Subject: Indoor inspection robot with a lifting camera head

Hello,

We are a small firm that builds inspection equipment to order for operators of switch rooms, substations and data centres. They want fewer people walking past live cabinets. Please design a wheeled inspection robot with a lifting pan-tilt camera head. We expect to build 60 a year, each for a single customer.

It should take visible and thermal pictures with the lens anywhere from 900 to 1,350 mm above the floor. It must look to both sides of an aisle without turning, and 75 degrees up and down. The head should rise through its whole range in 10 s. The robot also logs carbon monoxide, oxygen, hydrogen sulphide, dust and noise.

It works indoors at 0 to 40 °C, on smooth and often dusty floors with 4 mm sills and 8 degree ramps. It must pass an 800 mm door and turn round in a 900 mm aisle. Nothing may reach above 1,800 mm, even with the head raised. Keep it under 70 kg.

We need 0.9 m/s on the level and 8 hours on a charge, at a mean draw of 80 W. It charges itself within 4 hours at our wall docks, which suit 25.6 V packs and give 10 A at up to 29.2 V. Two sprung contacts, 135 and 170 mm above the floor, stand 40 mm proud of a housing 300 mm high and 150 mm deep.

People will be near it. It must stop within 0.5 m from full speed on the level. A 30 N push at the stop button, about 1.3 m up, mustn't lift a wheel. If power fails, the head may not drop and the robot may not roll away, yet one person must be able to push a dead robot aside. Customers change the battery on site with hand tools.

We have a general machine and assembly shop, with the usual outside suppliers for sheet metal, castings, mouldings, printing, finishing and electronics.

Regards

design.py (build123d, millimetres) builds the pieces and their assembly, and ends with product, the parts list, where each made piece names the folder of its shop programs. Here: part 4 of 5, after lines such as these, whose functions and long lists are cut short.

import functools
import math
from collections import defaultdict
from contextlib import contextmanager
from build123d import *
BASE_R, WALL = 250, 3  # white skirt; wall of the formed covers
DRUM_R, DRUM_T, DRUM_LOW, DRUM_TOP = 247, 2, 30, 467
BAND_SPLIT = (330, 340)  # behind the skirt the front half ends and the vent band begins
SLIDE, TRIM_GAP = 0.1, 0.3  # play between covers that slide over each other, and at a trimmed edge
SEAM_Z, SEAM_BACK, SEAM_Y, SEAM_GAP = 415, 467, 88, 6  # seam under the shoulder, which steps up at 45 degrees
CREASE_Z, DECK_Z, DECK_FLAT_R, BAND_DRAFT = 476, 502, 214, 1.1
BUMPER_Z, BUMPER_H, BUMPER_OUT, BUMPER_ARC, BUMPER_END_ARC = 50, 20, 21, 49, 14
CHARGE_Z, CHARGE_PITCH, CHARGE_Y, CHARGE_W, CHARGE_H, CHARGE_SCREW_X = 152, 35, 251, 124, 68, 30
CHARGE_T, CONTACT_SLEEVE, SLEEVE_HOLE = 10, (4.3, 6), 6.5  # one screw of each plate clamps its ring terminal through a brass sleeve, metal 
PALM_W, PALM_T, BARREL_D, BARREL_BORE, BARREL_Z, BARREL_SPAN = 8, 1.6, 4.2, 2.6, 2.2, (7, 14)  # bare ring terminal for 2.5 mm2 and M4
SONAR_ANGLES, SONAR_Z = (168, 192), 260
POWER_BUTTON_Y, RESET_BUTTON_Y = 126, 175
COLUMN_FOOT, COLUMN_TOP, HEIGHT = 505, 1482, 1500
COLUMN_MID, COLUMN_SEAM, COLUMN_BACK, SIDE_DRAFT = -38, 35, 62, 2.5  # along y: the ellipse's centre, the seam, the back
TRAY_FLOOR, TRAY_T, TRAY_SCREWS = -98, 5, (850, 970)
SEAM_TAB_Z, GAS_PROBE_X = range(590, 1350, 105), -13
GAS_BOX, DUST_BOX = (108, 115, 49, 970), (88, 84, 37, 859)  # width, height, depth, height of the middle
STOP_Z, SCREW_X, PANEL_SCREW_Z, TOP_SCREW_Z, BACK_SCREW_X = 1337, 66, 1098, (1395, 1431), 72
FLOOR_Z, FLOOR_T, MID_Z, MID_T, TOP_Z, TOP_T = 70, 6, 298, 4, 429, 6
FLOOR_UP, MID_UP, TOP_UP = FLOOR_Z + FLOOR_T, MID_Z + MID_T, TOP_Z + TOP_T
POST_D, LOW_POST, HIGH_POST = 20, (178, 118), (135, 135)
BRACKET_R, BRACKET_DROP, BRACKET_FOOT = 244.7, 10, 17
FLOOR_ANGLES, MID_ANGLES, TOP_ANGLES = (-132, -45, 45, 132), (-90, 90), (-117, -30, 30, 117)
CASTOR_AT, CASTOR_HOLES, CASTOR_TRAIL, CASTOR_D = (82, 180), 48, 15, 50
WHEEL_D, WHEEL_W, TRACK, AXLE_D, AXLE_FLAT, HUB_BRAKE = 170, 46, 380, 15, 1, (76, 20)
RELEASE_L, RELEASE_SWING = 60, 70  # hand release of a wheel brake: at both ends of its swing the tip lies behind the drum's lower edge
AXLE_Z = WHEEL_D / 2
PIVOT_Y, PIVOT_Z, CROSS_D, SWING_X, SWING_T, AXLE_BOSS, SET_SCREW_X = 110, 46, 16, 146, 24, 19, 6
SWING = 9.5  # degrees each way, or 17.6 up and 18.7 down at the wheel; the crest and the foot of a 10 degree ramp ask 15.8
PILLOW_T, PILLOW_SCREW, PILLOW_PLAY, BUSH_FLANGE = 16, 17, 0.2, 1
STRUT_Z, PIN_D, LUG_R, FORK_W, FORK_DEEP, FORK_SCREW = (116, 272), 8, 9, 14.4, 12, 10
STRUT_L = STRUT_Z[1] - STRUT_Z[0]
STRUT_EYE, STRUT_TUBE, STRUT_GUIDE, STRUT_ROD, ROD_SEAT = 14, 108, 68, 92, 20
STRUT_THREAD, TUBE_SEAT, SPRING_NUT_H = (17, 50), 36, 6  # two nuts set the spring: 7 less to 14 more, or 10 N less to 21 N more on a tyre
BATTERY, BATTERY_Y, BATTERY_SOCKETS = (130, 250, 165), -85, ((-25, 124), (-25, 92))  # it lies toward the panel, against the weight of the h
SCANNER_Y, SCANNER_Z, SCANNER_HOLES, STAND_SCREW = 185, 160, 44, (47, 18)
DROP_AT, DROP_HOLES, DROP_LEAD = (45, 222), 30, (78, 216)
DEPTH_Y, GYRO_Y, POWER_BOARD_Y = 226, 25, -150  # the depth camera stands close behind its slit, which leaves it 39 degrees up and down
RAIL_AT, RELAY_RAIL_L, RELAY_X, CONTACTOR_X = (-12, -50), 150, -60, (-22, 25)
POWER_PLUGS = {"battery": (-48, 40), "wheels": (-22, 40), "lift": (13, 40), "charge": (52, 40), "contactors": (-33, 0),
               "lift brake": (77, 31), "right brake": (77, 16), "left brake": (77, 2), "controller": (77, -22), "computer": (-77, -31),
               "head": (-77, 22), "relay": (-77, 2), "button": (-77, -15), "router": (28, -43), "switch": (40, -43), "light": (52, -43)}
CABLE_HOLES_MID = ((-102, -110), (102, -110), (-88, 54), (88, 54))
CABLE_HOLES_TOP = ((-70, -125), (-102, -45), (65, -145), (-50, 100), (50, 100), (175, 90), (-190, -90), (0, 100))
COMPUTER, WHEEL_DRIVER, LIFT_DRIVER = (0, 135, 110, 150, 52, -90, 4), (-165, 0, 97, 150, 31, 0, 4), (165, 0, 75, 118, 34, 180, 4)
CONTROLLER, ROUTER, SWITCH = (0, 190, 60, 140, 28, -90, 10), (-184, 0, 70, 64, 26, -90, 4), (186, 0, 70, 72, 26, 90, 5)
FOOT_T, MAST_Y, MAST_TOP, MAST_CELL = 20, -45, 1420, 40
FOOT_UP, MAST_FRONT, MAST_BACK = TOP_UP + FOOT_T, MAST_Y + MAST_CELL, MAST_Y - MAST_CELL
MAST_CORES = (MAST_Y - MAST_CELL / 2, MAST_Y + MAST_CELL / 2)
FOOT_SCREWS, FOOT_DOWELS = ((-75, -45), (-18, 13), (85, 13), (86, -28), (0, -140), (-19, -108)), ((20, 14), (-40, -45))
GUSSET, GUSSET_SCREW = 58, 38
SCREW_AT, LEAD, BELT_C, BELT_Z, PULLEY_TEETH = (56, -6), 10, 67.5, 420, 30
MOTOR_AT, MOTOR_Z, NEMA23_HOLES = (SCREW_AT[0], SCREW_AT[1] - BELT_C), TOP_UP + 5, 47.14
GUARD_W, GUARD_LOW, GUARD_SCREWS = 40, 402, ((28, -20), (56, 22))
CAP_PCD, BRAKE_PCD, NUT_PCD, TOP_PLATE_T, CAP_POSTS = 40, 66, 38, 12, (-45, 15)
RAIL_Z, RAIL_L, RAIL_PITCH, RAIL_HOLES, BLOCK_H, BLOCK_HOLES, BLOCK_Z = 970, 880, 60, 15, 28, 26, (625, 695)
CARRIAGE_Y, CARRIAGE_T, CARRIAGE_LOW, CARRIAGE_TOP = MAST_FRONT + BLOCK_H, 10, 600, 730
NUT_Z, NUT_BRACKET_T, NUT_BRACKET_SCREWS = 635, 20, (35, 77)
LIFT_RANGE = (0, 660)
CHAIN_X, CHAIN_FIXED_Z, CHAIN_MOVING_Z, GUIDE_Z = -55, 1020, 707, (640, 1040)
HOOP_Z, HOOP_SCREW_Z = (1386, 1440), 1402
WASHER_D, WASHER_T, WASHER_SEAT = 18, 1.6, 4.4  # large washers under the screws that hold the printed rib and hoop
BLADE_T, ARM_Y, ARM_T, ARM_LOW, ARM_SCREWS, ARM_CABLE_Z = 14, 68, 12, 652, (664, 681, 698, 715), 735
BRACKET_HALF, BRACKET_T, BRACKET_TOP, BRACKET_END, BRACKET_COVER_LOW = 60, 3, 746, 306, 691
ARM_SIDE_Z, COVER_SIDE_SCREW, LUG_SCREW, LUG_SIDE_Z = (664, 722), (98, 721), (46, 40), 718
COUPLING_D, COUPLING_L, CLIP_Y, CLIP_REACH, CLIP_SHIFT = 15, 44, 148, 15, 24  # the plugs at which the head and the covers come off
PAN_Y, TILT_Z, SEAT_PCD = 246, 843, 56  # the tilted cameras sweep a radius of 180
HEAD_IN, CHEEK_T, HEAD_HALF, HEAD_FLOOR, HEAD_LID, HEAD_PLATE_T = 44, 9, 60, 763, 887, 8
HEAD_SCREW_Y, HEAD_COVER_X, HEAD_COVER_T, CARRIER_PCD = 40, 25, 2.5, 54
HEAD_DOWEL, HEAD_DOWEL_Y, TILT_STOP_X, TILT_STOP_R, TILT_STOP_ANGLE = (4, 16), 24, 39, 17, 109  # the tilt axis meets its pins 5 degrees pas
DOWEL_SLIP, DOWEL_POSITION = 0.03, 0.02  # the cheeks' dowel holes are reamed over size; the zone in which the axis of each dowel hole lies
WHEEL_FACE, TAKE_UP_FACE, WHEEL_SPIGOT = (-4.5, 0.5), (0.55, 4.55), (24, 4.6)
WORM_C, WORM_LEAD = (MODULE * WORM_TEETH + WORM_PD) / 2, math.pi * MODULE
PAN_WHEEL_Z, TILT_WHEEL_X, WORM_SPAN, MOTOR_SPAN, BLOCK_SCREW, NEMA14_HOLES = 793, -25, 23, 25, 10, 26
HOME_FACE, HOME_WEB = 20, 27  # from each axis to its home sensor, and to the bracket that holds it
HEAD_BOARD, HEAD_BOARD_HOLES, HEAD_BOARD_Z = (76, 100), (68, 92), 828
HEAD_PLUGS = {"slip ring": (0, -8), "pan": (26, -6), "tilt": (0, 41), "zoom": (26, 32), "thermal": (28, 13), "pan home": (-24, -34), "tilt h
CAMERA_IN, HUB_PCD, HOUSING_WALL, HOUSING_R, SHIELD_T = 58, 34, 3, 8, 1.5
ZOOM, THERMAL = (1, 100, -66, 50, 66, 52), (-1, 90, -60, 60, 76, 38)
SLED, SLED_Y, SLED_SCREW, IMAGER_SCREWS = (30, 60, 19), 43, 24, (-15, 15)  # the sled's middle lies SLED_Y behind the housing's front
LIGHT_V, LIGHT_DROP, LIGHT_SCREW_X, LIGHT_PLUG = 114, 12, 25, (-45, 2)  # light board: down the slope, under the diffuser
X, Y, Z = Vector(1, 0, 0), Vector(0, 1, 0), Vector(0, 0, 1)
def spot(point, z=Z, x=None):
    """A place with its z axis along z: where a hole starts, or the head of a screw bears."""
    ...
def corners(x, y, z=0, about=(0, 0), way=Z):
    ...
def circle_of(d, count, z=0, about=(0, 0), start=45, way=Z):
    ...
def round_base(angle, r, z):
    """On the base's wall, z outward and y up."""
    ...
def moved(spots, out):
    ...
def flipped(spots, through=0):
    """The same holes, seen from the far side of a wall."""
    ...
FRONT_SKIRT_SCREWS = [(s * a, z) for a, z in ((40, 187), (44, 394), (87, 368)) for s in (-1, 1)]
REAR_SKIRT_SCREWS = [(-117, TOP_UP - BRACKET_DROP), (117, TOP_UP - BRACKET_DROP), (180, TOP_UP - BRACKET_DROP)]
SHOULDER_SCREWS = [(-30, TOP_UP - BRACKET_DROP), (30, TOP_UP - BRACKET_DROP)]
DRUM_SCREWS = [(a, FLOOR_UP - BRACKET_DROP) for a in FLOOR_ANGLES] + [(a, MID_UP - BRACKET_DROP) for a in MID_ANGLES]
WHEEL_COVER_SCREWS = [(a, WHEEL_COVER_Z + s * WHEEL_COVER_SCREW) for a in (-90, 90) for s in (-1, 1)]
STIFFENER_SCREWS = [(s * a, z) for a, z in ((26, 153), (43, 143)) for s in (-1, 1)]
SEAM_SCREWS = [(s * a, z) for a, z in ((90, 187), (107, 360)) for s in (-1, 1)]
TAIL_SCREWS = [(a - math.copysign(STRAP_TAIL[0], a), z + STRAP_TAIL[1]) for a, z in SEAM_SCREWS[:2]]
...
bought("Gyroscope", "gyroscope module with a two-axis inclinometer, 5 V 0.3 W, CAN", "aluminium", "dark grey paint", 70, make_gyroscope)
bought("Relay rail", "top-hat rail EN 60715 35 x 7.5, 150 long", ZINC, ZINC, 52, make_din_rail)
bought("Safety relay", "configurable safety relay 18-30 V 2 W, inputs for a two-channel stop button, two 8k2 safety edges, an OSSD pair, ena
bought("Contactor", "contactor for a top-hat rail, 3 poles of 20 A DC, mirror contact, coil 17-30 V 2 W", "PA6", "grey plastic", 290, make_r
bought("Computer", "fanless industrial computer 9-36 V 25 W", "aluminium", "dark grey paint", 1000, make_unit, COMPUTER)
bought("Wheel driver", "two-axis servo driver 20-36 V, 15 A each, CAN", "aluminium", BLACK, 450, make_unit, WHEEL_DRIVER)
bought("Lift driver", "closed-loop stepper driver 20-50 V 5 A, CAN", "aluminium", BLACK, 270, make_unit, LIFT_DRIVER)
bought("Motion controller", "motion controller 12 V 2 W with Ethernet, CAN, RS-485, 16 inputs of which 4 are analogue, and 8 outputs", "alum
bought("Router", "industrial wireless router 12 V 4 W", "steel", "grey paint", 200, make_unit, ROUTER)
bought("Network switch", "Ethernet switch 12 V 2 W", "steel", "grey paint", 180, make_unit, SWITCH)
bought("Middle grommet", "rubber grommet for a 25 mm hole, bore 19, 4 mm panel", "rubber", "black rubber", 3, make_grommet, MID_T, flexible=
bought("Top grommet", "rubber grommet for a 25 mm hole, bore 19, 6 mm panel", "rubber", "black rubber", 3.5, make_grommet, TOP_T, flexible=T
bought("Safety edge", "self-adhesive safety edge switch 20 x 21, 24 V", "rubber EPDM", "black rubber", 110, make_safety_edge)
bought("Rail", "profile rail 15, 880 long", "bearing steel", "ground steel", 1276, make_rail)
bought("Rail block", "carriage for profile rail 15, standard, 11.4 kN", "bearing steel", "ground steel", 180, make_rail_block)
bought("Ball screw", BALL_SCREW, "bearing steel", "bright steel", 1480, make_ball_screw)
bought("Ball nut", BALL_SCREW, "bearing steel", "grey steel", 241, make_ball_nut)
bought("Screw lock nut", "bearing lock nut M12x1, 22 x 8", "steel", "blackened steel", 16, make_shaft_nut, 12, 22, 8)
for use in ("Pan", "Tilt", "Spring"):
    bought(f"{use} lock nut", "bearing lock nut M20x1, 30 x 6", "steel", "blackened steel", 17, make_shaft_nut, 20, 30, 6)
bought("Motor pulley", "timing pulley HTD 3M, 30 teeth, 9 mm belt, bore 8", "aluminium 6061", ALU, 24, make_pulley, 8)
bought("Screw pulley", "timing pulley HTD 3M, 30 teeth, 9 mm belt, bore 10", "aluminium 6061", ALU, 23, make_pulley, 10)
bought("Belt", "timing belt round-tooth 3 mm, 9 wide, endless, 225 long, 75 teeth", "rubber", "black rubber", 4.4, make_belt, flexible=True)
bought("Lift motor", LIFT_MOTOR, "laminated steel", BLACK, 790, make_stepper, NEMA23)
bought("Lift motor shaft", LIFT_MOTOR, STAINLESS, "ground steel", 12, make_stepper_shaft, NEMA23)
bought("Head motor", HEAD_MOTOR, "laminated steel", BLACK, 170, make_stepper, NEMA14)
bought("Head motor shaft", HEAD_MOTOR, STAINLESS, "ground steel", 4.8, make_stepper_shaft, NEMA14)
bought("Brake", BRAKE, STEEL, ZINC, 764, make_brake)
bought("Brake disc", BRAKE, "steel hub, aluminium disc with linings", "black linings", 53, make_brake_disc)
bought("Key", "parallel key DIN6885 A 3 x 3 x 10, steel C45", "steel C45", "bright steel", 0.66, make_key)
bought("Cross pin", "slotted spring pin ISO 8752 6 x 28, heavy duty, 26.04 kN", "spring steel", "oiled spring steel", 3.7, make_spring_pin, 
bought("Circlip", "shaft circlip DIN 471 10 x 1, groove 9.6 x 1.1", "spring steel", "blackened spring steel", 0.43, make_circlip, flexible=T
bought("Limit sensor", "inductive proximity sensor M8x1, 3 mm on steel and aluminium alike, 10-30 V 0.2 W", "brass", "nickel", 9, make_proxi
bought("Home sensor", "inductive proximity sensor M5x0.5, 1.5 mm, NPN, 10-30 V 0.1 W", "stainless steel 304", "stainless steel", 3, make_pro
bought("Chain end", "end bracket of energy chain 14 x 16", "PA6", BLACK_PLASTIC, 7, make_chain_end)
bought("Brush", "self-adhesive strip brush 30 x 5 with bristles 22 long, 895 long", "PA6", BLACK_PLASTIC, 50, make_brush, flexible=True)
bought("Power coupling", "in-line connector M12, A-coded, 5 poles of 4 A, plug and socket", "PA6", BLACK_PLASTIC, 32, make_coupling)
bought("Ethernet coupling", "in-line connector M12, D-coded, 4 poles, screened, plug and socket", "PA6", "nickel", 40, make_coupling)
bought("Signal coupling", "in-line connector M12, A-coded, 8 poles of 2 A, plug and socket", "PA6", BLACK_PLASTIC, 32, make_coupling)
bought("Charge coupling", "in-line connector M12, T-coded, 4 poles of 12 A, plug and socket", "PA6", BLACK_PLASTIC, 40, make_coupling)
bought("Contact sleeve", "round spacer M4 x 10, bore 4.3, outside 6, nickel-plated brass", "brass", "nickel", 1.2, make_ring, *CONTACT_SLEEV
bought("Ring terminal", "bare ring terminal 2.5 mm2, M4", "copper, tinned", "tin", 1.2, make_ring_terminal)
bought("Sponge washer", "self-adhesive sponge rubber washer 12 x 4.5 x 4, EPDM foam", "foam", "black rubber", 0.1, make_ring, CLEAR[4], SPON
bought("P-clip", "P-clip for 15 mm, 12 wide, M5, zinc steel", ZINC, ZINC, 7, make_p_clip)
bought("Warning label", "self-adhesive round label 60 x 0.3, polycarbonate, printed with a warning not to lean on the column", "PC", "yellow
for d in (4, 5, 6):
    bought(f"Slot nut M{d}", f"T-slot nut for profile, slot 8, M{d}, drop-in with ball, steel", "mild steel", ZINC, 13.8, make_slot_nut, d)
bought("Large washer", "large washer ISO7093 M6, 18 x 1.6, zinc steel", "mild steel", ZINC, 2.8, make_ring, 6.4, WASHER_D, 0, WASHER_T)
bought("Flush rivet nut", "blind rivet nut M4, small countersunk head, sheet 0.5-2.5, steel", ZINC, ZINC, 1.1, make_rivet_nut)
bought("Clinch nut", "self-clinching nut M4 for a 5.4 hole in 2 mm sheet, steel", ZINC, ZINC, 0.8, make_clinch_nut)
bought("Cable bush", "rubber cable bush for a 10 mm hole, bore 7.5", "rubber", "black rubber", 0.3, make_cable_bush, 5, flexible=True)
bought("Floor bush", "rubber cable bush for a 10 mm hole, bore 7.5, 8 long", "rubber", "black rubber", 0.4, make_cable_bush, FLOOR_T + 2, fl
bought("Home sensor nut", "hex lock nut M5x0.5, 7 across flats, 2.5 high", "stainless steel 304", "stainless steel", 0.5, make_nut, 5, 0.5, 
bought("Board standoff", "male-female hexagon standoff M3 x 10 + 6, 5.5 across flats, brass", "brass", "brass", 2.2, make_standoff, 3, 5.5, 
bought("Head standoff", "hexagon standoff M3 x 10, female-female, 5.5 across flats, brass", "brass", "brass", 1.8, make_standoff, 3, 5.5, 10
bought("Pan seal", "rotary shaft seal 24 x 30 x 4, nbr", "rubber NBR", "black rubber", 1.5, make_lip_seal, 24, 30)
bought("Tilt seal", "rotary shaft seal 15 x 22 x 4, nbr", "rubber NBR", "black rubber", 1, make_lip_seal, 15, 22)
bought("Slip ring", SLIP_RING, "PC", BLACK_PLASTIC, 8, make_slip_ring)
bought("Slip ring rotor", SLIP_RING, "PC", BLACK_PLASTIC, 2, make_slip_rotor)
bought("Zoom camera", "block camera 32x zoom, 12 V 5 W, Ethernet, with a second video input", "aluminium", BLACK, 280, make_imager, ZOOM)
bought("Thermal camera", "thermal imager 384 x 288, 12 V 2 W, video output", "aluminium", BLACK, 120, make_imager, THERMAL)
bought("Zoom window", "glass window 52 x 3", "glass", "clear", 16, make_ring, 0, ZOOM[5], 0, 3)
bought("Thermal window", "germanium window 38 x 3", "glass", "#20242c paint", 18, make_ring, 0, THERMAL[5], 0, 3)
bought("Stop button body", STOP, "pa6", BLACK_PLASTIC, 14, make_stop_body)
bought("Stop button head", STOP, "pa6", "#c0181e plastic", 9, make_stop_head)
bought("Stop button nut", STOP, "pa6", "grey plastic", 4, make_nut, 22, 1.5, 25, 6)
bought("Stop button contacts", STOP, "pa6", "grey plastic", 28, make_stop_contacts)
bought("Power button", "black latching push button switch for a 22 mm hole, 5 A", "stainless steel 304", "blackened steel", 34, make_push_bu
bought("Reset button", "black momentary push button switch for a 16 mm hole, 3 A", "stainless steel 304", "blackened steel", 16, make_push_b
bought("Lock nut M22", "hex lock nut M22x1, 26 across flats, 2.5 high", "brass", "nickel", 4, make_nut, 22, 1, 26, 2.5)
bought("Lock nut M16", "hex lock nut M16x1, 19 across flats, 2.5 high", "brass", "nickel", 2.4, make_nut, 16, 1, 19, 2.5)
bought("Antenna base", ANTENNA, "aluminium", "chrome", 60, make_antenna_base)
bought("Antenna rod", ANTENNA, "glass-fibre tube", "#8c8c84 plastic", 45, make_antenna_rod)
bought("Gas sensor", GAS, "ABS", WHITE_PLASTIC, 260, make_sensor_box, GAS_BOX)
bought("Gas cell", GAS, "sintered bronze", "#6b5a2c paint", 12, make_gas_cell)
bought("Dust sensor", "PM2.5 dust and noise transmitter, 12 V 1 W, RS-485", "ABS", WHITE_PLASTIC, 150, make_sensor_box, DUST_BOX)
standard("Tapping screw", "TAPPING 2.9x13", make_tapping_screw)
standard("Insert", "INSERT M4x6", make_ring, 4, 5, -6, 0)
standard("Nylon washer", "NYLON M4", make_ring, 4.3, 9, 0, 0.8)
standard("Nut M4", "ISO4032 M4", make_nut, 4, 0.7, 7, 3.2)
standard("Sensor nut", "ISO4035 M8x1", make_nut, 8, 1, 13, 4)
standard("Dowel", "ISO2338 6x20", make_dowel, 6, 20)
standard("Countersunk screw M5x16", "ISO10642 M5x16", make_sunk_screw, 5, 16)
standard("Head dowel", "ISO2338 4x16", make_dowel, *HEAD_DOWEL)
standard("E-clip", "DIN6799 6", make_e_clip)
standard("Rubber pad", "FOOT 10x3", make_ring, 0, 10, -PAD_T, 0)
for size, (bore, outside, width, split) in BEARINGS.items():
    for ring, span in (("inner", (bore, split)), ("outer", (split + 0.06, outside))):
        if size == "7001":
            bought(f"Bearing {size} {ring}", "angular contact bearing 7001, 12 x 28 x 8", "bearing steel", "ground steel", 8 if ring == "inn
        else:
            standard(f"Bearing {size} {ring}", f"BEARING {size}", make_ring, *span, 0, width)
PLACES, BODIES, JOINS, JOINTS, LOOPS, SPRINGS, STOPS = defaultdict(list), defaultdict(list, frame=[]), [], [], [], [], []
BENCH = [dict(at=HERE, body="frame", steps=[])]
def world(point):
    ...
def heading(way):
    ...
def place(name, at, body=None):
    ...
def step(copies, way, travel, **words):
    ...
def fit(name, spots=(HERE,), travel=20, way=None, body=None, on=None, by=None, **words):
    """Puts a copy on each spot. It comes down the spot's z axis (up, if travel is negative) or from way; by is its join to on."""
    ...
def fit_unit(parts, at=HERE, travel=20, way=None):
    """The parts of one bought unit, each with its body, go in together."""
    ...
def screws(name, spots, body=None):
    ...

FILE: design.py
def bearing(size, at, travel, inner, housing, by="press"):
    rings = fit_unit({f"Bearing {size} inner": inner, f"Bearing {size} outer": None}, at, travel)
    if by:
        JOINS.append([rings[1], housing, by])
    return rings[0]


@contextmanager
def aside(name, way, travel, at=HERE, body=None):
    """What is fitted inside is built on the bench, and then put on as one; without a travel, way lists its moves outward."""
    BENCH.append(dict(at=BENCH[-1]["at"] * at, body=body or BENCH[-1]["body"], steps=[]))
    yield
    steps = BENCH.pop()["steps"]
    BENCH[-1]["steps"].append({"group": name, "steps": steps})
    if travel:
        step([f"@{name}"], way, travel)
    else:
        BENCH[-1]["steps"].append({"put": [f"@{name}"], "path": [heading(move) for move in way]})


def joint(name, kind, on, at, axis, moves=None, **words):
    JOINTS.append(dict(name=name, type=kind, on=on, moves=moves or name, at=world(at), axis=heading(axis), **words))


SIDES = (("right", 1), ("left", -1))


def drive_axle():
    """Cross shaft, pillow blocks, arms and hub motors."""
    shaft, = fit("Cross shaft", [spot((0, PIVOT_Y, PIVOT_Z), X, Z)])
    joint("axle", "hinge", "frame", (0, PIVOT_Y, PIVOT_Z), -X, range=[-SWING, SWING])
    for name, side in SIDES:
        with aside(f"{name} pillow block", side * X, 50, Pos(side * PILLOW_X, PIVOT_Y, 0) * Rot(0, 0, 90 - 90 * side), "frame"):
            pillow, = fit("Pillow block")
            fit("Bush", [along_x(0, PIVOT_Z, PILLOW_T / 2)], on=pillow, by="press")
        at, hub, wheel, lever = Pos(side * SWING_X, 0, 0), spot((side * HUB_MIDDLE, 0, AXLE_Z), side * X, Z), f"{name} wheel", f"{name} brake lever"
        arm, = fit("Swing arm", [at], 30, side * X)
        pin, = fit("Cross pin", [at * Pos(0, PIVOT_Y, PIVOT_Z - PIVOT_R)], 30, on=arm, by="press")
        JOINS.append([pin, shaft, "press"])
        _, brake, handle, *_ = fit_unit({"Hub stator": None, "Hub brake": None, "Brake lever": lever, "Hub rotor": wheel, "Tyre": wheel}, hub, 40)
        screws(grub(6, 12), [at * s for s in set_screw_spots(AXLE_Z - AXLE_D / 2 + AXLE_FLAT - 12)])
        joint(wheel, "hinge", "axle", hub.position, side * X)
        joint(lever, "hinge", "axle", hub.position, -side * X, range=[0, RELEASE_SWING], holds_by=[handle, brake])  # its cam and latch are inside the bought unit


def strut(name, side):
    """A guided spring between an arm and the middle deck."""
    rod_body, tube_body = f"{name} strut rod", f"{name} strut tube"
    foot, head = [Vector(side * SWING_X, 0, z) for z in STRUT_Z]
    with aside(f"{name} strut", -Y, 260, spot(foot, Z, Y), tube_body):
        fit("Strut tube")
        for k in (2, 1):
            fit("Spring lock nut", [Pos(0, 0, TUBE_SEAT - k * SPRING_NUT_H)], STRUT_TUBE)
        spring, = fit("Wheel spring", [Pos(0, 0, TUBE_SEAT)], STRUT_TUBE)
        fit("Strut rod", [spot((0, 0, STRUT_L), -Z, X)], -STRUT_ROD, body=rod_body)
    for at, body in ((foot, "axle"), (head, None)):
        fit("Strut pin", [spot(at, -side * X)], 2 * STRUT_CLIP + 8, body=body)
        fit("E-clip", [spot(at + s * X * (STRUT_CLIP + 0.05), s * X, -Y) for s in (-1, 1)], 14, -Y, body)
    joint(rod_body, "hinge", "frame", head, X)
    joint(tube_body, "slide", rod_body, foot, Z)
    LOOPS.append(dict(between=[tube_body, "axle"], at=world(foot), axis=heading(X)))
    SPRINGS.append({"copy": spring, "from": [tube_body, world(foot + Z * TUBE_SEAT)], "to": [rod_body, world(head - Z * ROD_SEAT)]})


def coupling_in(foot, way):
    """The middle of a coupling whose fixed half lies in the clip at foot; z points to the half that comes off."""
    return spot((foot * Pos(CLIP_REACH, 0, CLIP_T + COUPLING_D / 2)).position + way * CLIP_SHIFT, way)


def cover_plug(cover, name, length):
    foot, way = COVER_PLUGS[cover]
    with aside(f"{cover} coupling", Plane(foot).z_dir, 30):
        clip, = fit("P-clip", [foot])
        fit(name, [coupling_in(foot, way)], 80, on=clip, by="clamp")
    screws(button(5, length), moved([foot], 2 * CLIP_T))


def brackets(spots):
    for at in spots:
        with aside(f"cover bracket {len(PLACES['Cover bracket']) + 1}", Z, 20, at):
            bracket, = fit("Cover bracket")
            fit("Clinch nut", [spot((-2, 0, -BRACKET_DROP), -X)], 5, on=bracket, by="crimp")
    fit(cap(4, 8), level(bracket_screws(spots), max(spots[0].position.Z, bracket_screws(spots)[0].position.Z)), 30)


def boxed(units, z):
    for name, unit in units.items():
        fit(name, [unit_spot(unit, z)])
        screws(cap(4, 6), unit_screws(unit, z + 2))


def running_gear():
    floor, = fit("Floor plate")
    fit("Floor bush", corners(*DROP_LEAD, FLOOR_UP), 10, on=floor, by="glue")
    for k, at in enumerate(corners(*CASTOR_AT, FLOOR_Z), 1):
        at, fork, wheel = at * Rot(0, 0, 90), f"castor {k}", f"castor wheel {k}"
        place_wheel = place("Castor wheel", at * CASTOR_AXLE, wheel)
        step([place("Castor plate", at), place("Castor fork", at, fork), place_wheel], -Z, 20)
        joint(fork, "hinge", "frame", at.position, Z)
        joint(wheel, "hinge", fork, (at * CASTOR_AXLE).position, X)
    screws(cap(6, 8), castor_screws(FLOOR_Z - 2, -Z))
    fit("Lower post", corners(*LOW_POST, FLOOR_UP))
    screws(cap(8, 20), corners(*LOW_POST, FLOOR_Z, way=-Z))
    buffers = [fit_unit({"Buffer stud": None, "Buffer": None}, at, -20)[1] for at in buffer_spots(FLOOR_Z)]
    with aside("axle", -Z, 130, body="axle"):
        drive_axle()
    screws(cap(6, 20), pillow_screws(FLOOR_UP))
    STOPS.extend(dict(joint="axle", at=end, between=[arm, buffer]) for arm, both in (("Swing arm-2", buffers[:2]), ("Swing arm-1", buffers[2:])) for end, buffer in zip((SWING, -SWING), both))
    brackets(bracket_spots(FLOOR_ANGLES, FLOOR_UP))
    fit("Drop sensor", [at * Rot(180, 0, 0) for at in corners(*DROP_AT, FLOOR_Z)])
    screws(cap(3, 8), drop_screws(FLOOR_Z - 3, -Z))
    fit("Battery tray", [Pos(0, BATTERY_Y, FLOOR_UP)])
    screws(button(5, 8), strap_screws(FLOOR_UP + 2)[2:])
    with aside("scanner", Z, 200):
        fit("Laser scanner", [Pos(0, SCANNER_Y, SCANNER_Z)])
        fit("Scanner leg", [Pos(0, SCANNER_Y, FLOOR_UP) * Rot(0, 0, turn) for turn in (0, 180)], -20)
        screws(cap(3, 6), corners(SCANNER_HOLES / 2, SCANNER_HOLES / 2, SCANNER_Z - 2, (0, SCANNER_Y), -Z))
    screws(cap(5, 8), corners(*STAND_SCREW, FLOOR_UP + 2, (0, SCANNER_Y)))


def drive_deck():
    with aside("middle deck", Z, 30):
        deck, = fit("Middle deck")
        fit("Upper post", corners(*HIGH_POST, MID_UP))
        screws(cap(8, 20), corners(*HIGH_POST, MID_Z, way=-Z))
        fit("Depth camera", [Pos(0, DEPTH_Y, MID_UP)])
        screws(cap(4, 10), pair(22.5, 0, MID_Z, (0, DEPTH_Y), -Z))
        for k, at in enumerate(WEDGES, 1):
            with aside(f"look-ahead sensor {k}", Z, 20, at):
                fit("Sensor wedge")
                fit("Drop sensor", [WEDGE_FACE])
                screws("Tapping screw", [WEDGE_FACE * s for s in pair(DROP_HOLES / 2, 0, 3)])
            screws("Tapping screw", moved([at * foot for foot in WEDGE_FEET], MID_T))
        fit("Middle grommet", foot_spots(CABLE_HOLES_MID, MID_UP), 10)
        fit("Strut fork", pair(SWING_X, 0, 0), -20)
        screws("Countersunk screw M5x16", fork_screws(MID_UP - 0.1))
        for cover, name in (("rear drum", "Signal coupling"), ("charge", "Charge coupling"), ("front drum", "Signal coupling")):
            cover_plug(cover, name, 8)
    screws(cap(8, 20), corners(*LOW_POST, MID_UP))
    for name, side in SIDES:
        strut(name, side)
    brackets(bracket_spots(MID_ANGLES, MID_UP))
    boxed({"Computer": COMPUTER, "Wheel driver": WHEEL_DRIVER, "Lift driver": LIFT_DRIVER}, MID_UP)
    fit("Gyroscope", [Pos(0, GYRO_Y, MID_UP)])
    screws(cap(4, 6), pair(34, 0, MID_UP + 2, (0, GYRO_Y)))
    rail, = fit("Relay rail", [Pos(*RAIL_AT, MID_UP)])
    screws(button(4, 6), [Pos(*RAIL_AT, MID_UP + 1) * s for s in RAIL_FEET])
    fit("Safety relay", [Pos(RELAY_X, RAIL_AT[1], MID_UP)], on=rail, by="snap")
    fit("Contactor", [Pos(x, RAIL_AT[1], MID_UP) for x in CONTACTOR_X], on=rail, by="snap")
    fit("Board standoff", power_board_screws(MID_UP), 8)
    fit("Power board", [Pos(0, POWER_BOARD_Y, MID_UP + 10)])
    screws(cap(3, 6), power_board_screws(MID_UP + 11.6))


def on_mast(face, z):
    """A spot on a slot of the mast, x up: the front and back face (0, 1) and (0, -1), or a side (x, y of the slot)."""
    if face[0]:
        return spot((face[0] * MAST_CELL / 2, face[1], z), face[0] * X, Z)
    return spot((0, MAST_Y + face[1] * MAST_CELL, z), face[1] * Y, Z)


def pulley(name, body, centre, way, bore, fixing=grub):
    at = spot(Vector(*centre, BELT_Z) - way * PULLEY_MIDDLE, way, X)
    fit(name, [at], 30, -Z, body)
    screws(fixing(4, 6), [at * spot((bore / 2 - 0.5 + 6, 0, PULLEY_HUB / 2), X)], body)

def lift():
    front, back, (x, y) = (0, 1), (0, -1), SCREW_AT
    rail_slots = [on_mast(front, RAIL_Z + z) for z in RAIL_SCREWS]
    tray_slots = [on_mast(back, z) for z in TRAY_SCREWS]
    gusset_slots = [on_mast(face, FOOT_UP + GUSSET_SCREW) for face in ((-1, MAST_CORES[0]), (-1, MAST_CORES[1]), back)]
    stop_slots = [on_mast((1, MAST_CORES[0]), (stop * foot).position.Z) for stop in end_stop_spots() for foot in STOP_FEET]
    guide_slots = [on_mast((-1, MAST_CORES[0]), z) for z in GUIDE_SCREWS]
    cover_slots = [on_mast(back, z) for z in (PANEL_SCREW_Z, HOOP_SCREW_Z)]
    foot, = fit("Mast foot")
    rings = [bearing("7001", Pos(x, y, FOOT_UP - z), 20, "lift screw", foot) for z in (16, 8)]
    fit("Bearing cap", [Pos(x, y, FOOT_UP)])
    screws(cap(4, 10), circle_of(CAP_PCD, 4, FOOT_UP + 3, SCREW_AT))
    fit_unit({"Lift motor": None, "Lift motor shaft": "lift rotor"}, spot((*MOTOR_AT, MOTOR_Z), -Z, -X), -40)
    pulley("Motor pulley", "lift rotor", MOTOR_AT, -Z, 8)
    fit("Motor nut plate", [Pos(*MOTOR_AT, TOP_UP)], -30)
    screws(cap(5, 16), motor_screws(MOTOR_Z + 5))
    with aside("mast", Z, 30):
        fit("Mast", [Pos(0, MAST_Y, FOOT_UP)])
        fit("Slot nut M4", moved(rail_slots + tray_slots, -SLOT_LIP), MAST_TOP - FOOT_UP, Z)
        fit("Slot nut M6", moved(gusset_slots[:2] + stop_slots + guide_slots, -SLOT_LIP), MAST_TOP - FOOT_UP, Z)
        fit("Slot nut M6", moved(gusset_slots[2:], -SLOT_LIP), 60, -Z)
        for d, slot in zip((6, 5, 6), (cover_slots[0], on_mast(back, clip_feet("column")[0].position.Z), cover_slots[1])):
            fit(f"Slot nut M{d}", flipped(flipped([slot], SLOT_LIP)), MAST_TOP - PANEL_SCREW_Z + 20, Z)
        fit("Rail", [on_mast(front, RAIL_Z)])
        screws(cap(4, 20), moved(rail_slots, 15 - 5.3))
        fit("Rail block", [on_mast(front, z) for z in BLOCK_Z], RAIL_L, Z, "carriage")
    screws(cap(8, 30), [spot((0, c, TOP_UP + 9), -Z) for c in MAST_CORES])
    fit("Gusset", gusset_spots())
    screws(cap(6, 12), [g * Pos(GUSSET_SCREW, 0, 3) for g in gusset_spots()] + moved(gusset_slots, 3))
    with aside("ball screw", Z, 60):
        step([place("Ball screw", Pos(x, y, 0), "lift screw"), place("Ball nut", Pos(x, y, NUT_Z), "carriage")], Z, 20)
        fit("Nut bracket", travel=SCREW_TOP - NUT_Z + 10, body="carriage")
        screws(cap(5, 20), circle_of(NUT_PCD, 4, NUT_Z - 10, SCREW_AT, way=-Z), "carriage")
    fit("Bearing sleeve", [Pos(x, y, SLEEVE_Z)], -40, body="lift screw")
    fit("Screw lock nut", [Pos(x, y, SLEEVE_Z - 8)], -40, body="lift screw")
    pulley("Screw pulley", "lift screw", SCREW_AT, Z, 10, cap)  # its head is the flag for the screw's sensor
    fit("Belt", [spot((x, y, BELT_Z), Z, -Y)], in_place="wound")  # the endless belt is slipped over the flanges with the motor slid inward
    with aside("top plate", Z, 40):
        plate, = fit("Top plate")
        rings.append(bearing("6000", Pos(x, y, MAST_TOP), -12, "lift screw", plate, None))
    JOINS.extend([ring, "Ball screw-1", "press"] for ring in rings)
    screws(cap(8, 30), [Pos(0, c, MAST_TOP + TOP_PLATE_T) for c in MAST_CORES])
    fit("Circlip", [Pos(x, y, CIRCLIP_Z + 0.05)], 30, body="lift screw")
    fit("Key", [spot((x, y + 3.2, KEY_Z), Y, Z)], 10, body="lift screw")
    fit_unit({"Brake": None, "Brake disc": "lift screw"}, Pos(x, y, MAST_TOP + TOP_PLATE_T), 30)
    screws(cap(4, 45), circle_of(BRAKE_PCD, 3, MAST_TOP + TOP_PLATE_T + BRAKE_H, SCREW_AT, 90))
    fit("Carriage", way=Y, body="carriage")
    screws(cap(4, 10), across(BLOCK_SCREWS, CARRIAGE_FACE - 4.5), "carriage")
    screws(cap(5, 12), across(NUT_SCREWS, CARRIAGE_FACE - 5.5), "carriage")
    for end, limit, at in zip(("lower", "upper"), LIFT_RANGE, end_stop_spots()):
        with aside(f"{end} stop", X, 20, at):
            stop, = fit("End stop")
            pad, = fit("Rubber pad", flipped([STOP_PAD]), -6, on=stop, by="glue")
            fit("Limit sensor", moved([STOP_SENSOR], 1.5), -10)
            fit("Sensor nut", moved([STOP_SENSOR], -7), -35)
        STOPS.append(dict(joint="lift", at=limit, between=["Nut bracket-1", pad]))
    screws(cap(6, 12), moved(stop_slots, 3))
    with aside("chain guide", -X, 20):
        guide, = fit("Chain guide")
        fit("Clinch nut", GUIDE_NUTS, 5, on=guide, by="crimp")
    screws(cap(6, 12), moved(guide_slots, 2))
    for at, body in ((spot((CHAIN_X, GUIDE_Y, CHAIN_FIXED_Z), Y, X), None), (spot((CHAIN_X, CARRIAGE_Y, CHAIN_MOVING_Z), -Y, X), "carriage")):
        fit("Chain end", [at], body=body, way=-X, travel=40)
        screws(cap(4, 10), [at * s for s in pair(CHAIN_SCREW, 0, 3)], body)
    for name, slot in zip(("Panel rib", "Top hoop"), cover_slots):
        with aside(name.lower(), *((-Y, 60) if name == "Panel rib" else (Z, 120))):
            carrier, = fit(name)
            fit("Insert", moved(PANEL_SCREWS if name == "Panel rib" else TOP_SCREWS + BACK_SCREWS[2:], -WALL - 0.3), 8, on=carrier, by="press")
        fit("Large washer", moved([slot], WASHER_SEAT), 45)
        screws(cap(6, 16), moved([slot], WASHER_SEAT + WASHER_T))
    cover_plug("column", "Signal coupling", 12)
    joint("lift", "slide", "frame", (0, MAST_FRONT + 7.5, BLOCK_Z[0]), Z, "carriage", range=list(LIFT_RANGE))
    joint("lift screw", "hinge", "frame", (x, y, FOOT_UP), Z)
    joint("lift rotor", "hinge", "frame", (*MOTOR_AT, MOTOR_Z), Z)


def lift_deck():
    """All leads of the safety relay are on their terminals before this deck closes over them."""
    with aside("top deck", Z, 40):
        deck, = fit("Top deck")
        fit("Top grommet", foot_spots(CABLE_HOLES_TOP, TOP_UP), 10)
        fit("Dowel", foot_spots(FOOT_DOWELS, TOP_Z), on=deck, by="press")
        with aside("lift", Z, 50):
            lift()
        screws(cap(8, 25), foot_spots(FOOT_SCREWS, TOP_Z, -Z))
        with aside("belt guard", -Z, 30):
            guard, = fit("Belt guard")
            fit("Home sensor", [SCREW_SENSOR], -20, on=guard, by="glue")
            fit("Home sensor nut", flipped([SCREW_SENSOR], SENSOR_GRIP), 20)  # it sets the sensor's gap
        screws(cap(4, 8), foot_spots(GUARD_SCREWS, TOP_Z - 3, -Z))
    screws(cap(8, 20), corners(*HIGH_POST, TOP_UP))
    brackets(column_brackets())


def battery():
    """It slides in and out at the front with its strap, which hooks into the tray; the driver reaches the two screws through both decks."""
    with aside("battery", -Y, 330, Pos(0, BATTERY_Y, FLOOR_UP + 2)):
        strap, = fit("Battery strap")
        fit("Rubber pad", pair(0, BATTERY[1] / 2 - 15, STRAP_H), -6, on=strap, by="glue")
        fit("Battery", travel=-180)
    screws(cap(5, 10), strap_screws(FLOOR_UP + 4)[:2])


def charge_block():
    with aside("charge block", Y, 30):
        fit("Charge block")
        fit("Charge plate", [spot((0, CHARGE_Y, CHARGE_Z + s * CHARGE_PITCH / 2), Y, X) for s in (-1, 1)])
        screws(button(4, 16), moved(PLATE_SCREWS, 2))
        screws(button(4, 20), moved(CONTACT_SCREWS, 2))
        fit("Contact sleeve", CHARGE_TERMINALS)
        fit("Ring terminal", CHARGE_TERMINALS, 10)
        fit("Nut M4", flipped(PLATE_SCREWS, CHARGE_T) + moved(CHARGE_TERMINALS, PALM_T), 10)
    screws(cap(4, 16), on_wall(CHARGE_SCREWS, DRUM_R + CHARGE_GRIP))


def base_covers():
    """The rear drum is plugged in at the open sides, the front drum through its window."""
    brackets(bracket_spots(TOP_ANGLES, TOP_UP))
    boxed({"Motion controller": CONTROLLER, "Router": ROUTER, "Network switch": SWITCH}, TOP_UP)
    cover_plug("shoulder", "Power coupling", 8)
    for name, front, top, out in (("Rear drum", False, DRUM_TOP, Y), ("Front drum", True, BAND_SPLIT[0], -Y)):
        with aside(name.lower(), out, 270):
            drum, = fit(name)
            fit("Flush rivet nut", on_wall(of_half(front, RIVET_NUTS, top=top), DRUM_R), 12, on=drum, by="crimp")
            fit("Safety edge", [Rot(0, 0, 0 if front else 180)], 80, out, on=drum, by="glue")
            for angle in BUMPER_ENDS[:2] if front else BUMPER_ENDS[2:]:
                fit("Bumper end", [Rot(0, 0, angle)], 30, Plane(round_base(angle, 0, 0)).z_dir)
                screws(cap(4, 20), [round_base(angle, DRUM_R + BUMPER_OUT - 11, BUMPER_Z)])
            for angle, z in of_half(front, SEAM_SCREWS):
                fit("Front strap" if front else "Drum strap", [drum_strap_spot(angle, z)], -20, Plane(round_base(angle, 0, 0)).z_dir)
            if front:
                fit("Drum stiffener", way=Y)
            screws(button(4, 8), on_wall(of_half(front, STIFFENER_SCREWS + SEAM_SCREWS + TAIL_SCREWS), DRUM_R))
            if not front:
                fit("Ultrasonic sensor", on_wall([(a, SONAR_Z) for a in SONAR_ANGLES], DRUM_R), on=drum, by="glue")
                charge_block()
        screws(button(4, 8), on_wall(of_half(front, DRUM_SCREWS), DRUM_R))
    for turn in (0, 180):
        fit("Wheel cover", [Rot(0, 0, turn)], way=X * (1 - turn / 90))
    screws(button(4, 12), on_wall(WHEEL_COVER_SCREWS, DRUM_R + DRUM_T))
    with aside("front skirt", -Y, 270):
        band, = fit("Vent band")
        fit("Flush rivet nut", on_wall(FRONT_SKIRT_SCREWS[2:], DRUM_R), 12, on=band, by="crimp")
        fit("Sponge washer", on_wall(SHOULDER_SCREWS, DRUM_R), 5, on=band, by="glue")
        fit("Front skirt", travel=260, way=-Y)
        screws(button(4, 12), on_wall(FRONT_SKIRT_SCREWS[2:], BASE_R + SLIDE))
    fit("Rear skirt", travel=260, way=Y)
    screws(button(4, 12), on_wall(FRONT_SKIRT_SCREWS[:2] + REAR_SKIRT_SCREWS[2:], BASE_R + SLIDE))
    screws(button(4, 10), on_wall(REAR_SKIRT_SCREWS[:2], BASE_R + SLIDE))


STOP_NUT = STOP_SPOT * Pos(0, 0, -WALL - 6.9)
LIGHT_SPOT = slope_plane(-1).location * Pos(0, LIGHT_V, -LIGHT_DROP - 1.6)


def column():
    with aside("column back", Y, 60):
        back, = fit("Column back")
        for turn in (0, 180):
            fit("Brush", [Pos(0, COLUMN_BACK - WALL - BRUSH_T / 2, 0) * Rot(0, 0, turn)], way=-Y, on=back, by="glue")
        fit("Seam tab", seam_tabs(SEAM_TAB_Z[::2]), -10, on=back, by="glue")
    screws(button(4, 10), BACK_SCREWS)
    with aside("column front", [-20 * Y, 12 * Z, -240 * Y], None):
        shell, = fit("Column front")
        fit("Seam tab", seam_tabs(SEAM_TAB_Z[1::2]), -10, on=shell, by="glue")
        bosses = fit("Collar boss", moved(COLLAR_BOSSES, 0.05), on=shell, by="glue")
        fit("Insert", moved(COLLAR_BOSSES, BOSS_L + 0.05), 8, on=bosses, by="press")
        fit("Sponge washer", moved(COLLAR_BOSSES, BOSS_L + 0.05), 5, on=bosses, by="glue")
        fit("Warning label", moved([on_side(s, 0, 1300) for s in (-1, 1)], 0.05), on=shell, by="glue")
        fit_unit({"Stop button body": None, "Stop button head": "stop button"}, STOP_SPOT)
        fit("Stop button nut", [STOP_NUT], -12)
        fit("Stop button contacts", [STOP_SPOT], -10)
        fit("Upper rim", way=-Y, travel=200, on=shell, by="glue")
        rim, = fit("Lower rim", way=-Y, travel=200, on=shell, by="glue")
        with aside("light", slope_plane(-1).z_dir, 60):
            diffuser, = fit("Diffuser", [slope_plane(-1).location], on=rim, by="glue")
            fit("Light post", [slope_plane(-1).location * s for s in LIGHT_SCREWS], 8, on=diffuser, by="glue")
            fit("Light board", [LIGHT_SPOT], -20)
            screws("Tapping screw", [LIGHT_SPOT * s for s in pair(LIGHT_SCREW_X, 0, 0, way=-Z)])
    screws(button(4, 8), TOP_SCREWS)
    screws(button(4, 10), SIDE_SCREWS)
    with aside("oval panel", -Y, 120):
        panel, = fit("Oval panel")
        fit("Sensor tray", way=Y, travel=60, on=panel, by="glue")
    screws(button(4, 8), PANEL_SCREWS)
    screws(button(4, 20), across([(0, z) for z in TRAY_SCREWS], TRAY_FLOOR + 2.5, -Y))
    cells = [place("Gas cell", box_spot(GAS_BOX) * Pos(x, y, GAS_BOX[2])) for x, y in GAS_CELLS]
    step([place("Gas sensor", box_spot(GAS_BOX)), *cells], -Y, 50)
    fit("Dust sensor", [box_spot(DUST_BOX)], 50)
    screws("Tapping screw", moved(box_ears(GAS_BOX) + box_ears(DUST_BOX), EAR_T))
    fit("Top cap", travel=70)
    screws(cap(4, 20), [Pos(0, y, MAST_TOP + TOP_PLATE_T + 10) for y in CAP_POSTS])
    joint("stop button", "slide", "frame", STOP_SPOT.position, -Plane(STOP_SPOT).z_dir, range=[0, STOP_TRAVEL])  # its latch and spring are inside the bought unit


def shoulder():
    """Its buttons and antennas are plugged in while it hangs 150 above its seat."""
    with aside("shoulder", Z, HEIGHT - SEAM_Z):
        fit("Shoulder")
        for at in ANTENNAS:
            fit_unit({"Antenna base": None, "Antenna rod": None}, at)
        fit("Power button", [Pos(0, POWER_BUTTON_Y, DECK_Z)], 35)
        fit("Reset button", [Pos(0, RESET_BUTTON_Y, DECK_Z)], 35)
        fit("Lock nut M22", flipped([Pos(0, POWER_BUTTON_Y, DECK_Z)], WALL), 30)
        fit("Lock nut M16", flipped(ANTENNAS + [Pos(0, RESET_BUTTON_Y, DECK_Z)], WALL), 30)
    fit("Nylon washer", FLOAT_SCREWS, 5)
    screws(button(4, 16), moved(FLOAT_SCREWS[:2], 0.8))
    screws(button(4, 12), moved(FLOAT_SCREWS[2:], 0.8))


PAN_WORM, TILT_WORM = spot((WORM_C, 0, PAN_WHEEL_Z), Y, X), spot((TILT_WHEEL_X, 0, TILT_Z + WORM_C), Y, Z)


def worm_drive(axis, at, way):
    """Motor, worm and its end bearing in a block."""
    body, turn = f"{axis} worm", Rot(0, 0, 180)
    with aside(f"{axis} drive", way, 20, at):
        carrier, = fit("Worm block")
        ring = bearing("624", Pos(0, 0, WORM_SPAN - 5), 8, body, carrier, "glue")
        with aside(f"{axis} motor", -Z, 60):
            fit_unit({"Head motor": None, "Head motor shaft": body}, Pos(0, 0, -MOTOR_SPAN) * turn)
            worm, = fit("Worm", [turn], body=body)
            screws(grub(3, 3), [turn * spot((-5, 0, WORM_SCREW_Z), -X)], body)
        screws(button(3, 8), small_motor_screws())
        JOINS.append([ring, worm, "glue"])  # both rings are set in retaining compound
        joint(body, "hinge", "head", (0, 0, 0), Z)


def worm_wheel(axis, at, travel, body=None):
    """The split wheel with its spring; the head of its screw is the flag for the home sensor."""
    fit("Worm wheel", [at], travel, body=body)
    screws(cap(4, 6), [at * spot((-FLAT_R - 6, 0, -WHEEL_SCREW), -X)], body)
    for name, z in (("Take-up spring", TAKE_UP_Z), ("Take-up wheel", 0), (f"{axis} lock nut", WHEEL_SPIGOT[1])):
        fit(name, moved([at], z), travel, body=body)


def dowels(spots, plate):
    """Pressed into the plate, and a slip fit in the cheek."""
    fit("Head dowel", moved(spots, -HEAD_DOWEL[1] / 2), 20, on=plate, by="press")


def cheek(side):
    turn = Rot(0, 0, 90 - 90 * side)
    plate, = fit("Cheek", [turn])
    ring = bearing("6802", turn * spot((HEAD_IN, 0, TILT_Z), X), -10, "cameras", plate)
    JOINS.append([ring, "Tilt shaft-1", "press"])
    return plate


def camera_unit(kind, camera):
    with aside(f"{kind.lower()} housing", camera[0] * X, 40, Pos(0, 0, TILT_Z), "cameras"):
        fit(f"{kind} housing")
        BENCH[-1]["steps"].append({"put": [place("Camera hub", hub_spot(camera))], "path": [heading(camera[0] * X * 12), heading(-Y * 100)]})
        screws(button(3, 8), hub_screws(camera))
        fit(f"{kind} sun shield", travel=50)
        screws(button(3, 6), shield_screws(camera, SHIELD_T))
    at = Pos(0, 0, TILT_Z)
    screws(grub(5, 6), [at * hub_spot(camera) * spot((-12.8, 0, HUB_SCREW_X), -X)], "cameras")
    with aside(f"{kind.lower()} camera", Y, 110, at, "cameras"):
        fit(f"{kind} camera")
        fit("Camera sled", [sled_spot(camera)], -20)
        screws(cap(3, 12), [sled_spot(camera) * s for s in imager_screws(SLED[2] - 7)])
    screws(button(4, 10), [at * sled_spot(camera) * s for s in sled_screws(-HOUSING_WALL)], "cameras")
    with aside(f"{kind.lower()} bezel", Y, 30, at, "cameras"):
        bezel, = fit(f"{kind} bezel")
        fit(f"{kind} window", [spot((middle(camera), camera[3] + BEZEL_T - 3.5, 0), Y)], on=bezel, by="glue")
    fit(f"{kind} rear cap", [at], way=-Y, body="cameras")
    screws("Tapping screw", [at * s for front in (True, False) for s in plug_screws(camera, front)], "cameras")


def head():
    ahead = Rot(0, 0, 90)  # the flat of the post faces the home sensor
    post, = fit("Pan post", [ahead], body="carriage")
    with aside("head floor", Z, 50):
        floor, = fit("Head floor")
        JOINS.extend([bearing("6804", Pos(0, 0, PAN_BEARING_Z + z), -20, "carriage", floor), post, "press"] for z in (7, 0))
        carrier, = fit("Seal carrier", [Pos(0, 0, HEAD_FLOOR - PAN_SEAL_T)], -10)
        fit("Pan seal", [Pos(0, 0, HEAD_FLOOR - PAN_SEAL_T)], -10, on=carrier, by="press")
        screws(button(3, 10), circle_of(CARRIER_PCD, 4, HEAD_FLOOR - PAN_SEAL_T, start=0, way=-Z))
    worm_wheel("Pan", ahead * Pos(0, 0, PAN_WHEEL_Z), 30, "carriage")
    JOINS.append([fit_unit({"Slip ring": "carriage", "Slip ring rotor": None}, Pos(0, 0, POST_TOP), 25)[0], post, "glue"])
    dowels(edge_dowels(FLOOR_MID, HEAD_IN), floor)
    with aside("right cheek", X, 30):
        right = cheek(1)
        fit("Head dowel", moved(TILT_STOPS, -6), 10, on=right, by="press")
        worm_drive("pan", PAN_WORM, -X)
        screws(cap(4, 12), cheek_block_screws(HEAD_OUT - 4.5))
    screws(cap(4, 12), edge_screws(FLOOR_MID, HEAD_OUT - 4.5)[2:])
    with aside("tilt shaft", -X, 45, body="cameras"):
        axis = spot((0, 0, TILT_Z), X, Y)
        shaft, = fit("Tilt shaft", [axis])
        fit("Cable bush", [axis * SHAFT_CABLE_HOLE], 10, on=shaft, by="glue")
        fit("Head dowel", moved([axis * SHAFT_PIN], -5.5), 10, on=shaft, by="press")
        worm_wheel("Tilt", spot((TILT_WHEEL_X, 0, TILT_Z), -X, Y), 70)
    with aside("left cheek", -X, 45):
        left = cheek(-1)
    screws(cap(4, 12), edge_screws(FLOOR_MID, HEAD_OUT - 4.5)[:2])
    # A tube backs each inner ring through the empty seal bore while the shaft is pressed; the seals follow, greased, over a sleeve that covers the shaft's flats.
    fit("Tilt seal", [Rot(0, 0, turn) * spot((HEAD_OUT, 0, TILT_Z), -X) for turn in (0, 180)], -30, on=[right, left], by="press")
    with aside("home sensors", -Y, 90):
        fit("Sensor block")
        fit("Home sensor", across(HOME_AT, -HOME_FACE), -20)
        fit("Home sensor nut", across(HOME_AT, -HOME_WEB - 3, -Y), 20)
    screws(cap(4, 8), cheek_block_screws(4.5 - HEAD_OUT))
    with aside("lid", Z, 70):
        lid, = fit("Head lid")
        worm_drive("tilt", TILT_WORM, -Z)
        screws(cap(4, 10), pair(0, BLOCK_SCREW, HEAD_TOP - 4.5, (TILT_WHEEL_X, 0)))
    dowels(edge_dowels(LID_MID, HEAD_IN), lid)
    screws(cap(4, 12), edge_screws(LID_MID, HEAD_OUT - 4.5))
    with aside("head front", Y, 40):
        fit("Head front")
        fit("Head standoff", board_screws(HEAD_HALF))
        screws(button(3, 6), flipped(board_screws(HEAD_HALF), HEAD_COVER_T))
        fit("Head board", [spot((0, HEAD_HALF - 10, HEAD_BOARD_Z), -Y, X)])
        screws(cap(3, 6), board_screws(HEAD_HALF - 11.6))
    fit("Head back", [Rot(0, 0, 180)], way=-Y)
    screws(button(3, 8), [s for z in (FLOOR_MID, LID_MID) for s in head_cover_screws(z, HEAD_HALF + HEAD_COVER_T)])
    camera_unit("Zoom", ZOOM)
    camera_unit("Thermal", THERMAL)
    joint("pan", "hinge", "carriage", (0, 0, HEAD_FLOOR), Z, "head", range=[-180, 180])
    joint("tilt", "hinge", "head", (0, 0, TILT_Z), X, "cameras", range=[-90, 90])


def arm_clip(side):
    return spot((side * RIB_X, CLIP_Y, RIB_LOW), -Z, side * X)


def arm():
    fit("Arm blade", travel=50, way=Y, body="carriage")
    with aside("arm", Y, 20, body="carriage"):
        fit("Arm plate")
        fit("Arm rib", pair(RIB_X, 0, 0, (-RIB_X, 0)), way=Y)
        screws(cap(5, 16), rib_screws(ARM_Y + 5.5))
    screws(cap(6, 50), across([(0, z) for z in ARM_SCREWS], ARM_FACE - 6), "carriage")
    with aside("head bracket", Z, 100, body="carriage"):
        fit("Head bracket")
        fit("Cover lug", LUGS, -20)
        screws(button(4, 8), corners(*LUG_SCREW, BRACKET_TOP, (0, PAN_Y)))
    screws(button(5, 12), arm_side_screws(BRACKET_HALF), "carriage")
    with aside("head", Z, 10, Pos(0, PAN_Y, 0), "head"):
        head()
    screws(cap(6, 40), circle_of(SEAT_PCD, 4, RIB_LOW, (0, PAN_Y), way=-Z), "carriage")
    for name, side in (("Power coupling", -1), ("Ethernet coupling", 1)):
        with aside(name.lower(), -Z, 30, body="carriage"):
            clip, = fit("P-clip", [arm_clip(side)])
            fit(name, [coupling_in(arm_clip(side), Y)], 80, on=clip, by="clamp")
    fit(button(5, 10), moved(CLIP_SCREWS, 2 * CLIP_T), 40, body="carriage")
    with aside("bracket cover", -Z, 100, body="carriage"):
        cover, = fit("Bracket cover")
        fit("Insert", cover_side_screws(ARM_HALF - 0.2), 8, on=cover, by="press")
    screws(button(4, 8), cover_side_screws(BRACKET_HALF) + moved([lug * LUG_SIDE_SCREW for lug in LUGS], 2.6), "carriage")


def dowel_holes(spots):
    """What the drawing asks of the head's dowel holes."""
    return {"features": [{"at": s.position, "size": "H7", "position": DOWEL_POSITION} for s in moved(spots, -HEAD_DOWEL[0])]}

def copies(name):
    make, sizes, _ = PARTS[name]
    return [at * make(*sizes) for at in PLACES[name]]


def entry(name):
    """A piece's line in the parts list; a bought unit brings its threads."""
    make, sizes, words = PARTS[name]
    threads = [{"male": h["kind"] == "stud", "d": h["d"], "pitch": h["pitch"], "from": h["at"], "to": h["at"] + h["along"] * h["depth"]} for h in make(*sizes).holes if h["pitch"]]
    return dict(words, threads=threads) if threads and ("grams" in words or name == "End stop") else words


for stage in (running_gear, drive_deck, lift_deck, column, battery, base_covers, shoulder, arm):
    stage()

# ================================================================ electrics
# Battery 25.6 V (29.2 at the end of a charge), 30 A -> power board. Rails: drives, 24 A peak, through two contactors in series and a fused precharge resistor;
#   logic, 3 A, through the deck's power button (computer 1 A, head 0.4 A, safety relay with scanner 0.4 A, converters); 12 V, 1.2 A (deck units, sensors, light); 5 V, 0.6 A.
# Fuses: main 30 A, charge 15 A, logic and lift 5 A, brakes 3 A, computer, head and head motors 2 A, safety relay 1 A, precharge 1 A slow. Only plugs of one voltage are alike.
# The charge plates feed the battery 10 A through a fuse and an ideal diode, behind which they are dead. On the dock the controller puts head, light and contactors to sleep; a charge takes 3.5 hours.
# The battery's gauge gives the motion controller charge, current and temperature by RS-485. Three dividers on the power board give it the voltages of the plates, the pack and the drive rail:
#   it knows when the plates have made contact, and withdraws the relay's enable if the drive rail isn't up after 0.2 s.
# Power: 59 W standing; 86 W driving, of which 20 are traction and 7 the wheel brakes; 78 W on a round that is half driving. The pack gives 690 Wh, or 8 hours of driving.
# Hub motors with encoders, 10 A peak each: wheel driver, one hybrid cable each. Lift motor with encoder, 2.8 A: lift driver. Limit sensors and the screw's sensor: lift driver.
#   The flag on the screw pulley must pass its sensor once in every turn of the lift motor. If it doesn't, the belt has failed: the motion controller withdraws the relay's enable, which sets the brakes.
# Lift brake, 0.62 A, and both wheel brakes, 0.6 A each: their outputs on the power board, fed through the safety relay's third contact;
#   the motion controller pulses them to a mean of 24 V for 0.2 s, and then holds them off at 12 V. Their freewheel path runs through that contact,
#   so when it opens the coils empty into suppressor diodes and the brakes set in 0.03 s.
# A wheel brake's hand release reports through the hybrid cable, and bars the wheel driver while it is over.
# Pan and tilt motor, 0.8 A: the head board's two choppers, fed from the drive rail by a core of their own; they sleep between moves, as the worms lock.
# Stop button, two channels, both safety edges, the scanner's two OSSD outputs and the reset button: safety relay. It feeds the coils of both contactors and reads their mirror contacts,
#   so a stop drops all five motors and sets all three brakes, and a welded contactor bars the reset.
# From 1.05 m/s the robot stops in 0.42 m, of which 0.13 pass before the brakes bite. The scanner's protective field reaches 0.65 m beyond the head, and takes in the circle that the head sweeps.
#   Backward and at the dock, where only an edge guards, it moves at 0.15 m/s and stops in 14 of the edge's 21 mm.
#   Where the gyroscope's inclinometer reads more than 2 degrees of slope, the motion controller keeps the head down and the speed to 0.3 m/s.
# Head: one lead for logic rail, drive rail and RS-485, one for Ethernet. Both pass the energy chain uncut and end in couplings under the arm;
#   from there 10 of the slip ring's 12 ways lead to the head board.
# Covers: the leads of both drums part at couplings under the middle deck, the deck's buttons at one on the top deck, and the stop button at one behind the oval panel.
# Home sensors and both cameras: head board. Leads that pass a bore are threaded with bare contacts, and get their housings after.
# Drop sensors, ultrasonic sensors, gas and dust sensor, gyroscope, the relay's enable and the choice of the scanner's field: motion controller, whose terminal plugs take several leads each.
# The computer commands the motion controller over its second Ethernet port; the controller commands both drivers by CAN, and the head by RS-485 through the power board.
# Scanner, head, router, computer: network switch. Depth camera: computer. Antennas: router. Light board, 12 V, 2.7 W: power board. There is no fan.
# A cable of several cores is drawn as one, from socket to socket, without its plugs and ties
CABLES, BEND = [], 3.25


def run(bend, start, end, *moves):
    """Points and headings from plug to plug. A number rises or falls to that height, a pair runs level to that place."""
    points, target = [start.position, (start * Pos(0, 0, bend + 1)).position], (end * Pos(0, 0, bend + 1)).position
    for move in (*moves, (target.X, target.Y), target.Z):
        points.append(Vector(*move, points[-1].Z) if isinstance(move, tuple) else Vector(points[-1].X, points[-1].Y, move))
    points = [p for p, q in zip(points, points[1:] + [end.position]) if (p - q).length > 0.1] + [end.position]
    points = [points[0], *[b for a, b, c in zip(points, points[1:], points[2:]) if (b - a).normalized().cross((c - b).normalized()).length > 0.01], points[-1]]
    way = [[points[0], Plane(start).z_dir]]
    for a, b, c in zip(points, points[1:], points[2:]):
        come, go = (b - a).normalized(), (c - b).normalized()
        reach = min(bend * math.tan(math.radians(come.get_angle(go)) / 2), (b - way[-1][0]).length - 0.2, (c - b).length * 0.95)
        way += [[b - come * reach, come], [b + go * reach, go]]
    return way + [[points[-1], -Plane(end).z_dir]]


def lay(d, finish, way, body="frame", last=(None, 0)):
    """The last few points may lie on another body."""
    CABLES.append({"d": d, "finish": f"{finish} rubber", "through": [[body if k < len(way) - last[1] else last[0], *p] for k, p in enumerate(way)]})


def cable(d, finish, start, end, *moves, **bodies):
    lay(d, finish, run(BEND * d, start, end, *moves), **bodies)


def riser(d, finish, start, end, *moves):
    """A cable that comes up through the top deck to a socket there."""
    cable(d, finish, start, end, *moves, end.position.Z)


def socket(unit, k):
    return unit_spot(unit, TOP_UP if unit in (CONTROLLER, ROUTER, SWITCH) else MID_UP) * sockets(unit)[k]


def power_plug(name):
    x, y = POWER_PLUGS[name]
    return Pos(x, POWER_BOARD_Y + y, MID_UP + 11.6)


def head_plug(name):
    x, z = HEAD_PLUGS[name]
    return spot((x, PAN_Y + HEAD_HALF - 11.6, HEAD_BOARD_Z + z), -Y)


def through(hole, dx=0, dy=0):
    return hole[0] + dx, hole[1] + dy


def terminal(unit, x, end, dx=0):
    """On top of a unit on the rail, at its -y or +y end."""
    return Pos(x + dx, RAIL_AT[1] + end * (unit[1] + unit[4]) / 4, MID_UP + unit[2])


def coupled(cover, loose, dx=0):
    """Where a lead leaves a cover's coupling: at the half that comes off, or at the fixed one."""
    middle = coupling_in(*COVER_PLUGS[cover]) * Pos(dx, 0, 0)
    return middle * Pos(0, 0, COUPLING_L) if loose else flipped([middle], COUPLING_L)[0]


def battery_socket(k):
    y, z = BATTERY_SOCKETS[k]
    return spot((-BATTERY[0] / 2 - 10, BATTERY_Y + y, FLOOR_UP + 2 + z), -X)


def deck_button(y, d):
    return spot((d / 2 - 1.5, y, DECK_Z - 23), X)


def supply_leads():
    (m1, m2, m3, m4), (t1, t2, t3, t4, t5, t6, t7, t8) = CABLE_HOLES_MID, CABLE_HOLES_TOP
    cable(8, "red", battery_socket(0), power_plug("battery"), 386)
    for side, finish, lug in zip((1, -1), ("red", "black"), CHARGE_TERMINALS[::-1]):
        start = lug * spot((BARREL_SPAN[1], 0, BARREL_Z), X)
        cable(3.5, finish, start, coupled("charge", True, 1.8 * side), (45, 230), (125 + 3 * side, 160), (150 + 3 * side, 84), 250 + 2 * side, (coupled("charge", True).position.X + 1.8 * side, 84), coupled("charge", True).position.Z)
        cable(3.5, finish, coupled("charge", False, 1.8 * side), power_plug("charge") * Pos(0, side * 2.5, 0), 262 + 2 * side, through(m2, -4, 2.5 * side), 358 + 2 * side)
    cable(6, "red", power_plug("wheels"), socket(WHEEL_DRIVER, 0), 358, (-50, -132), (-88, -100))
    cable(5, "red", power_plug("lift"), socket(LIFT_DRIVER, 3), 350, (60, -92))
    cable(4, "red", power_plug("computer"), socket(COMPUTER, 3), 394, (20, -125), (58, -88), (58, -20))
    riser(6, "red", power_plug("controller"), socket(CONTROLLER, 5), 384, (94, -140), (94, -20), through(t8, 4, -3))
    riser(3, "red", power_plug("switch"), socket(SWITCH, 0), 396, (112, -140), through(t6, 5, 2))
    riser(3, "red", power_plug("router"), socket(ROUTER, 0), 404, (-100, -110), through(t7, -4, 0))
    cable(3, "grey", deck_button(POWER_BUTTON_Y, 22), coupled("shoulder", True, 1.6), (100, POWER_BUTTON_Y), (100, 200), (-60, 208), (-112, 186))
    cable(3, "grey", coupled("shoulder", False, 1.6), power_plug("button"), 468, through(t8, 1.5, 5.5), 412, (-100, 20), (-100, -140))
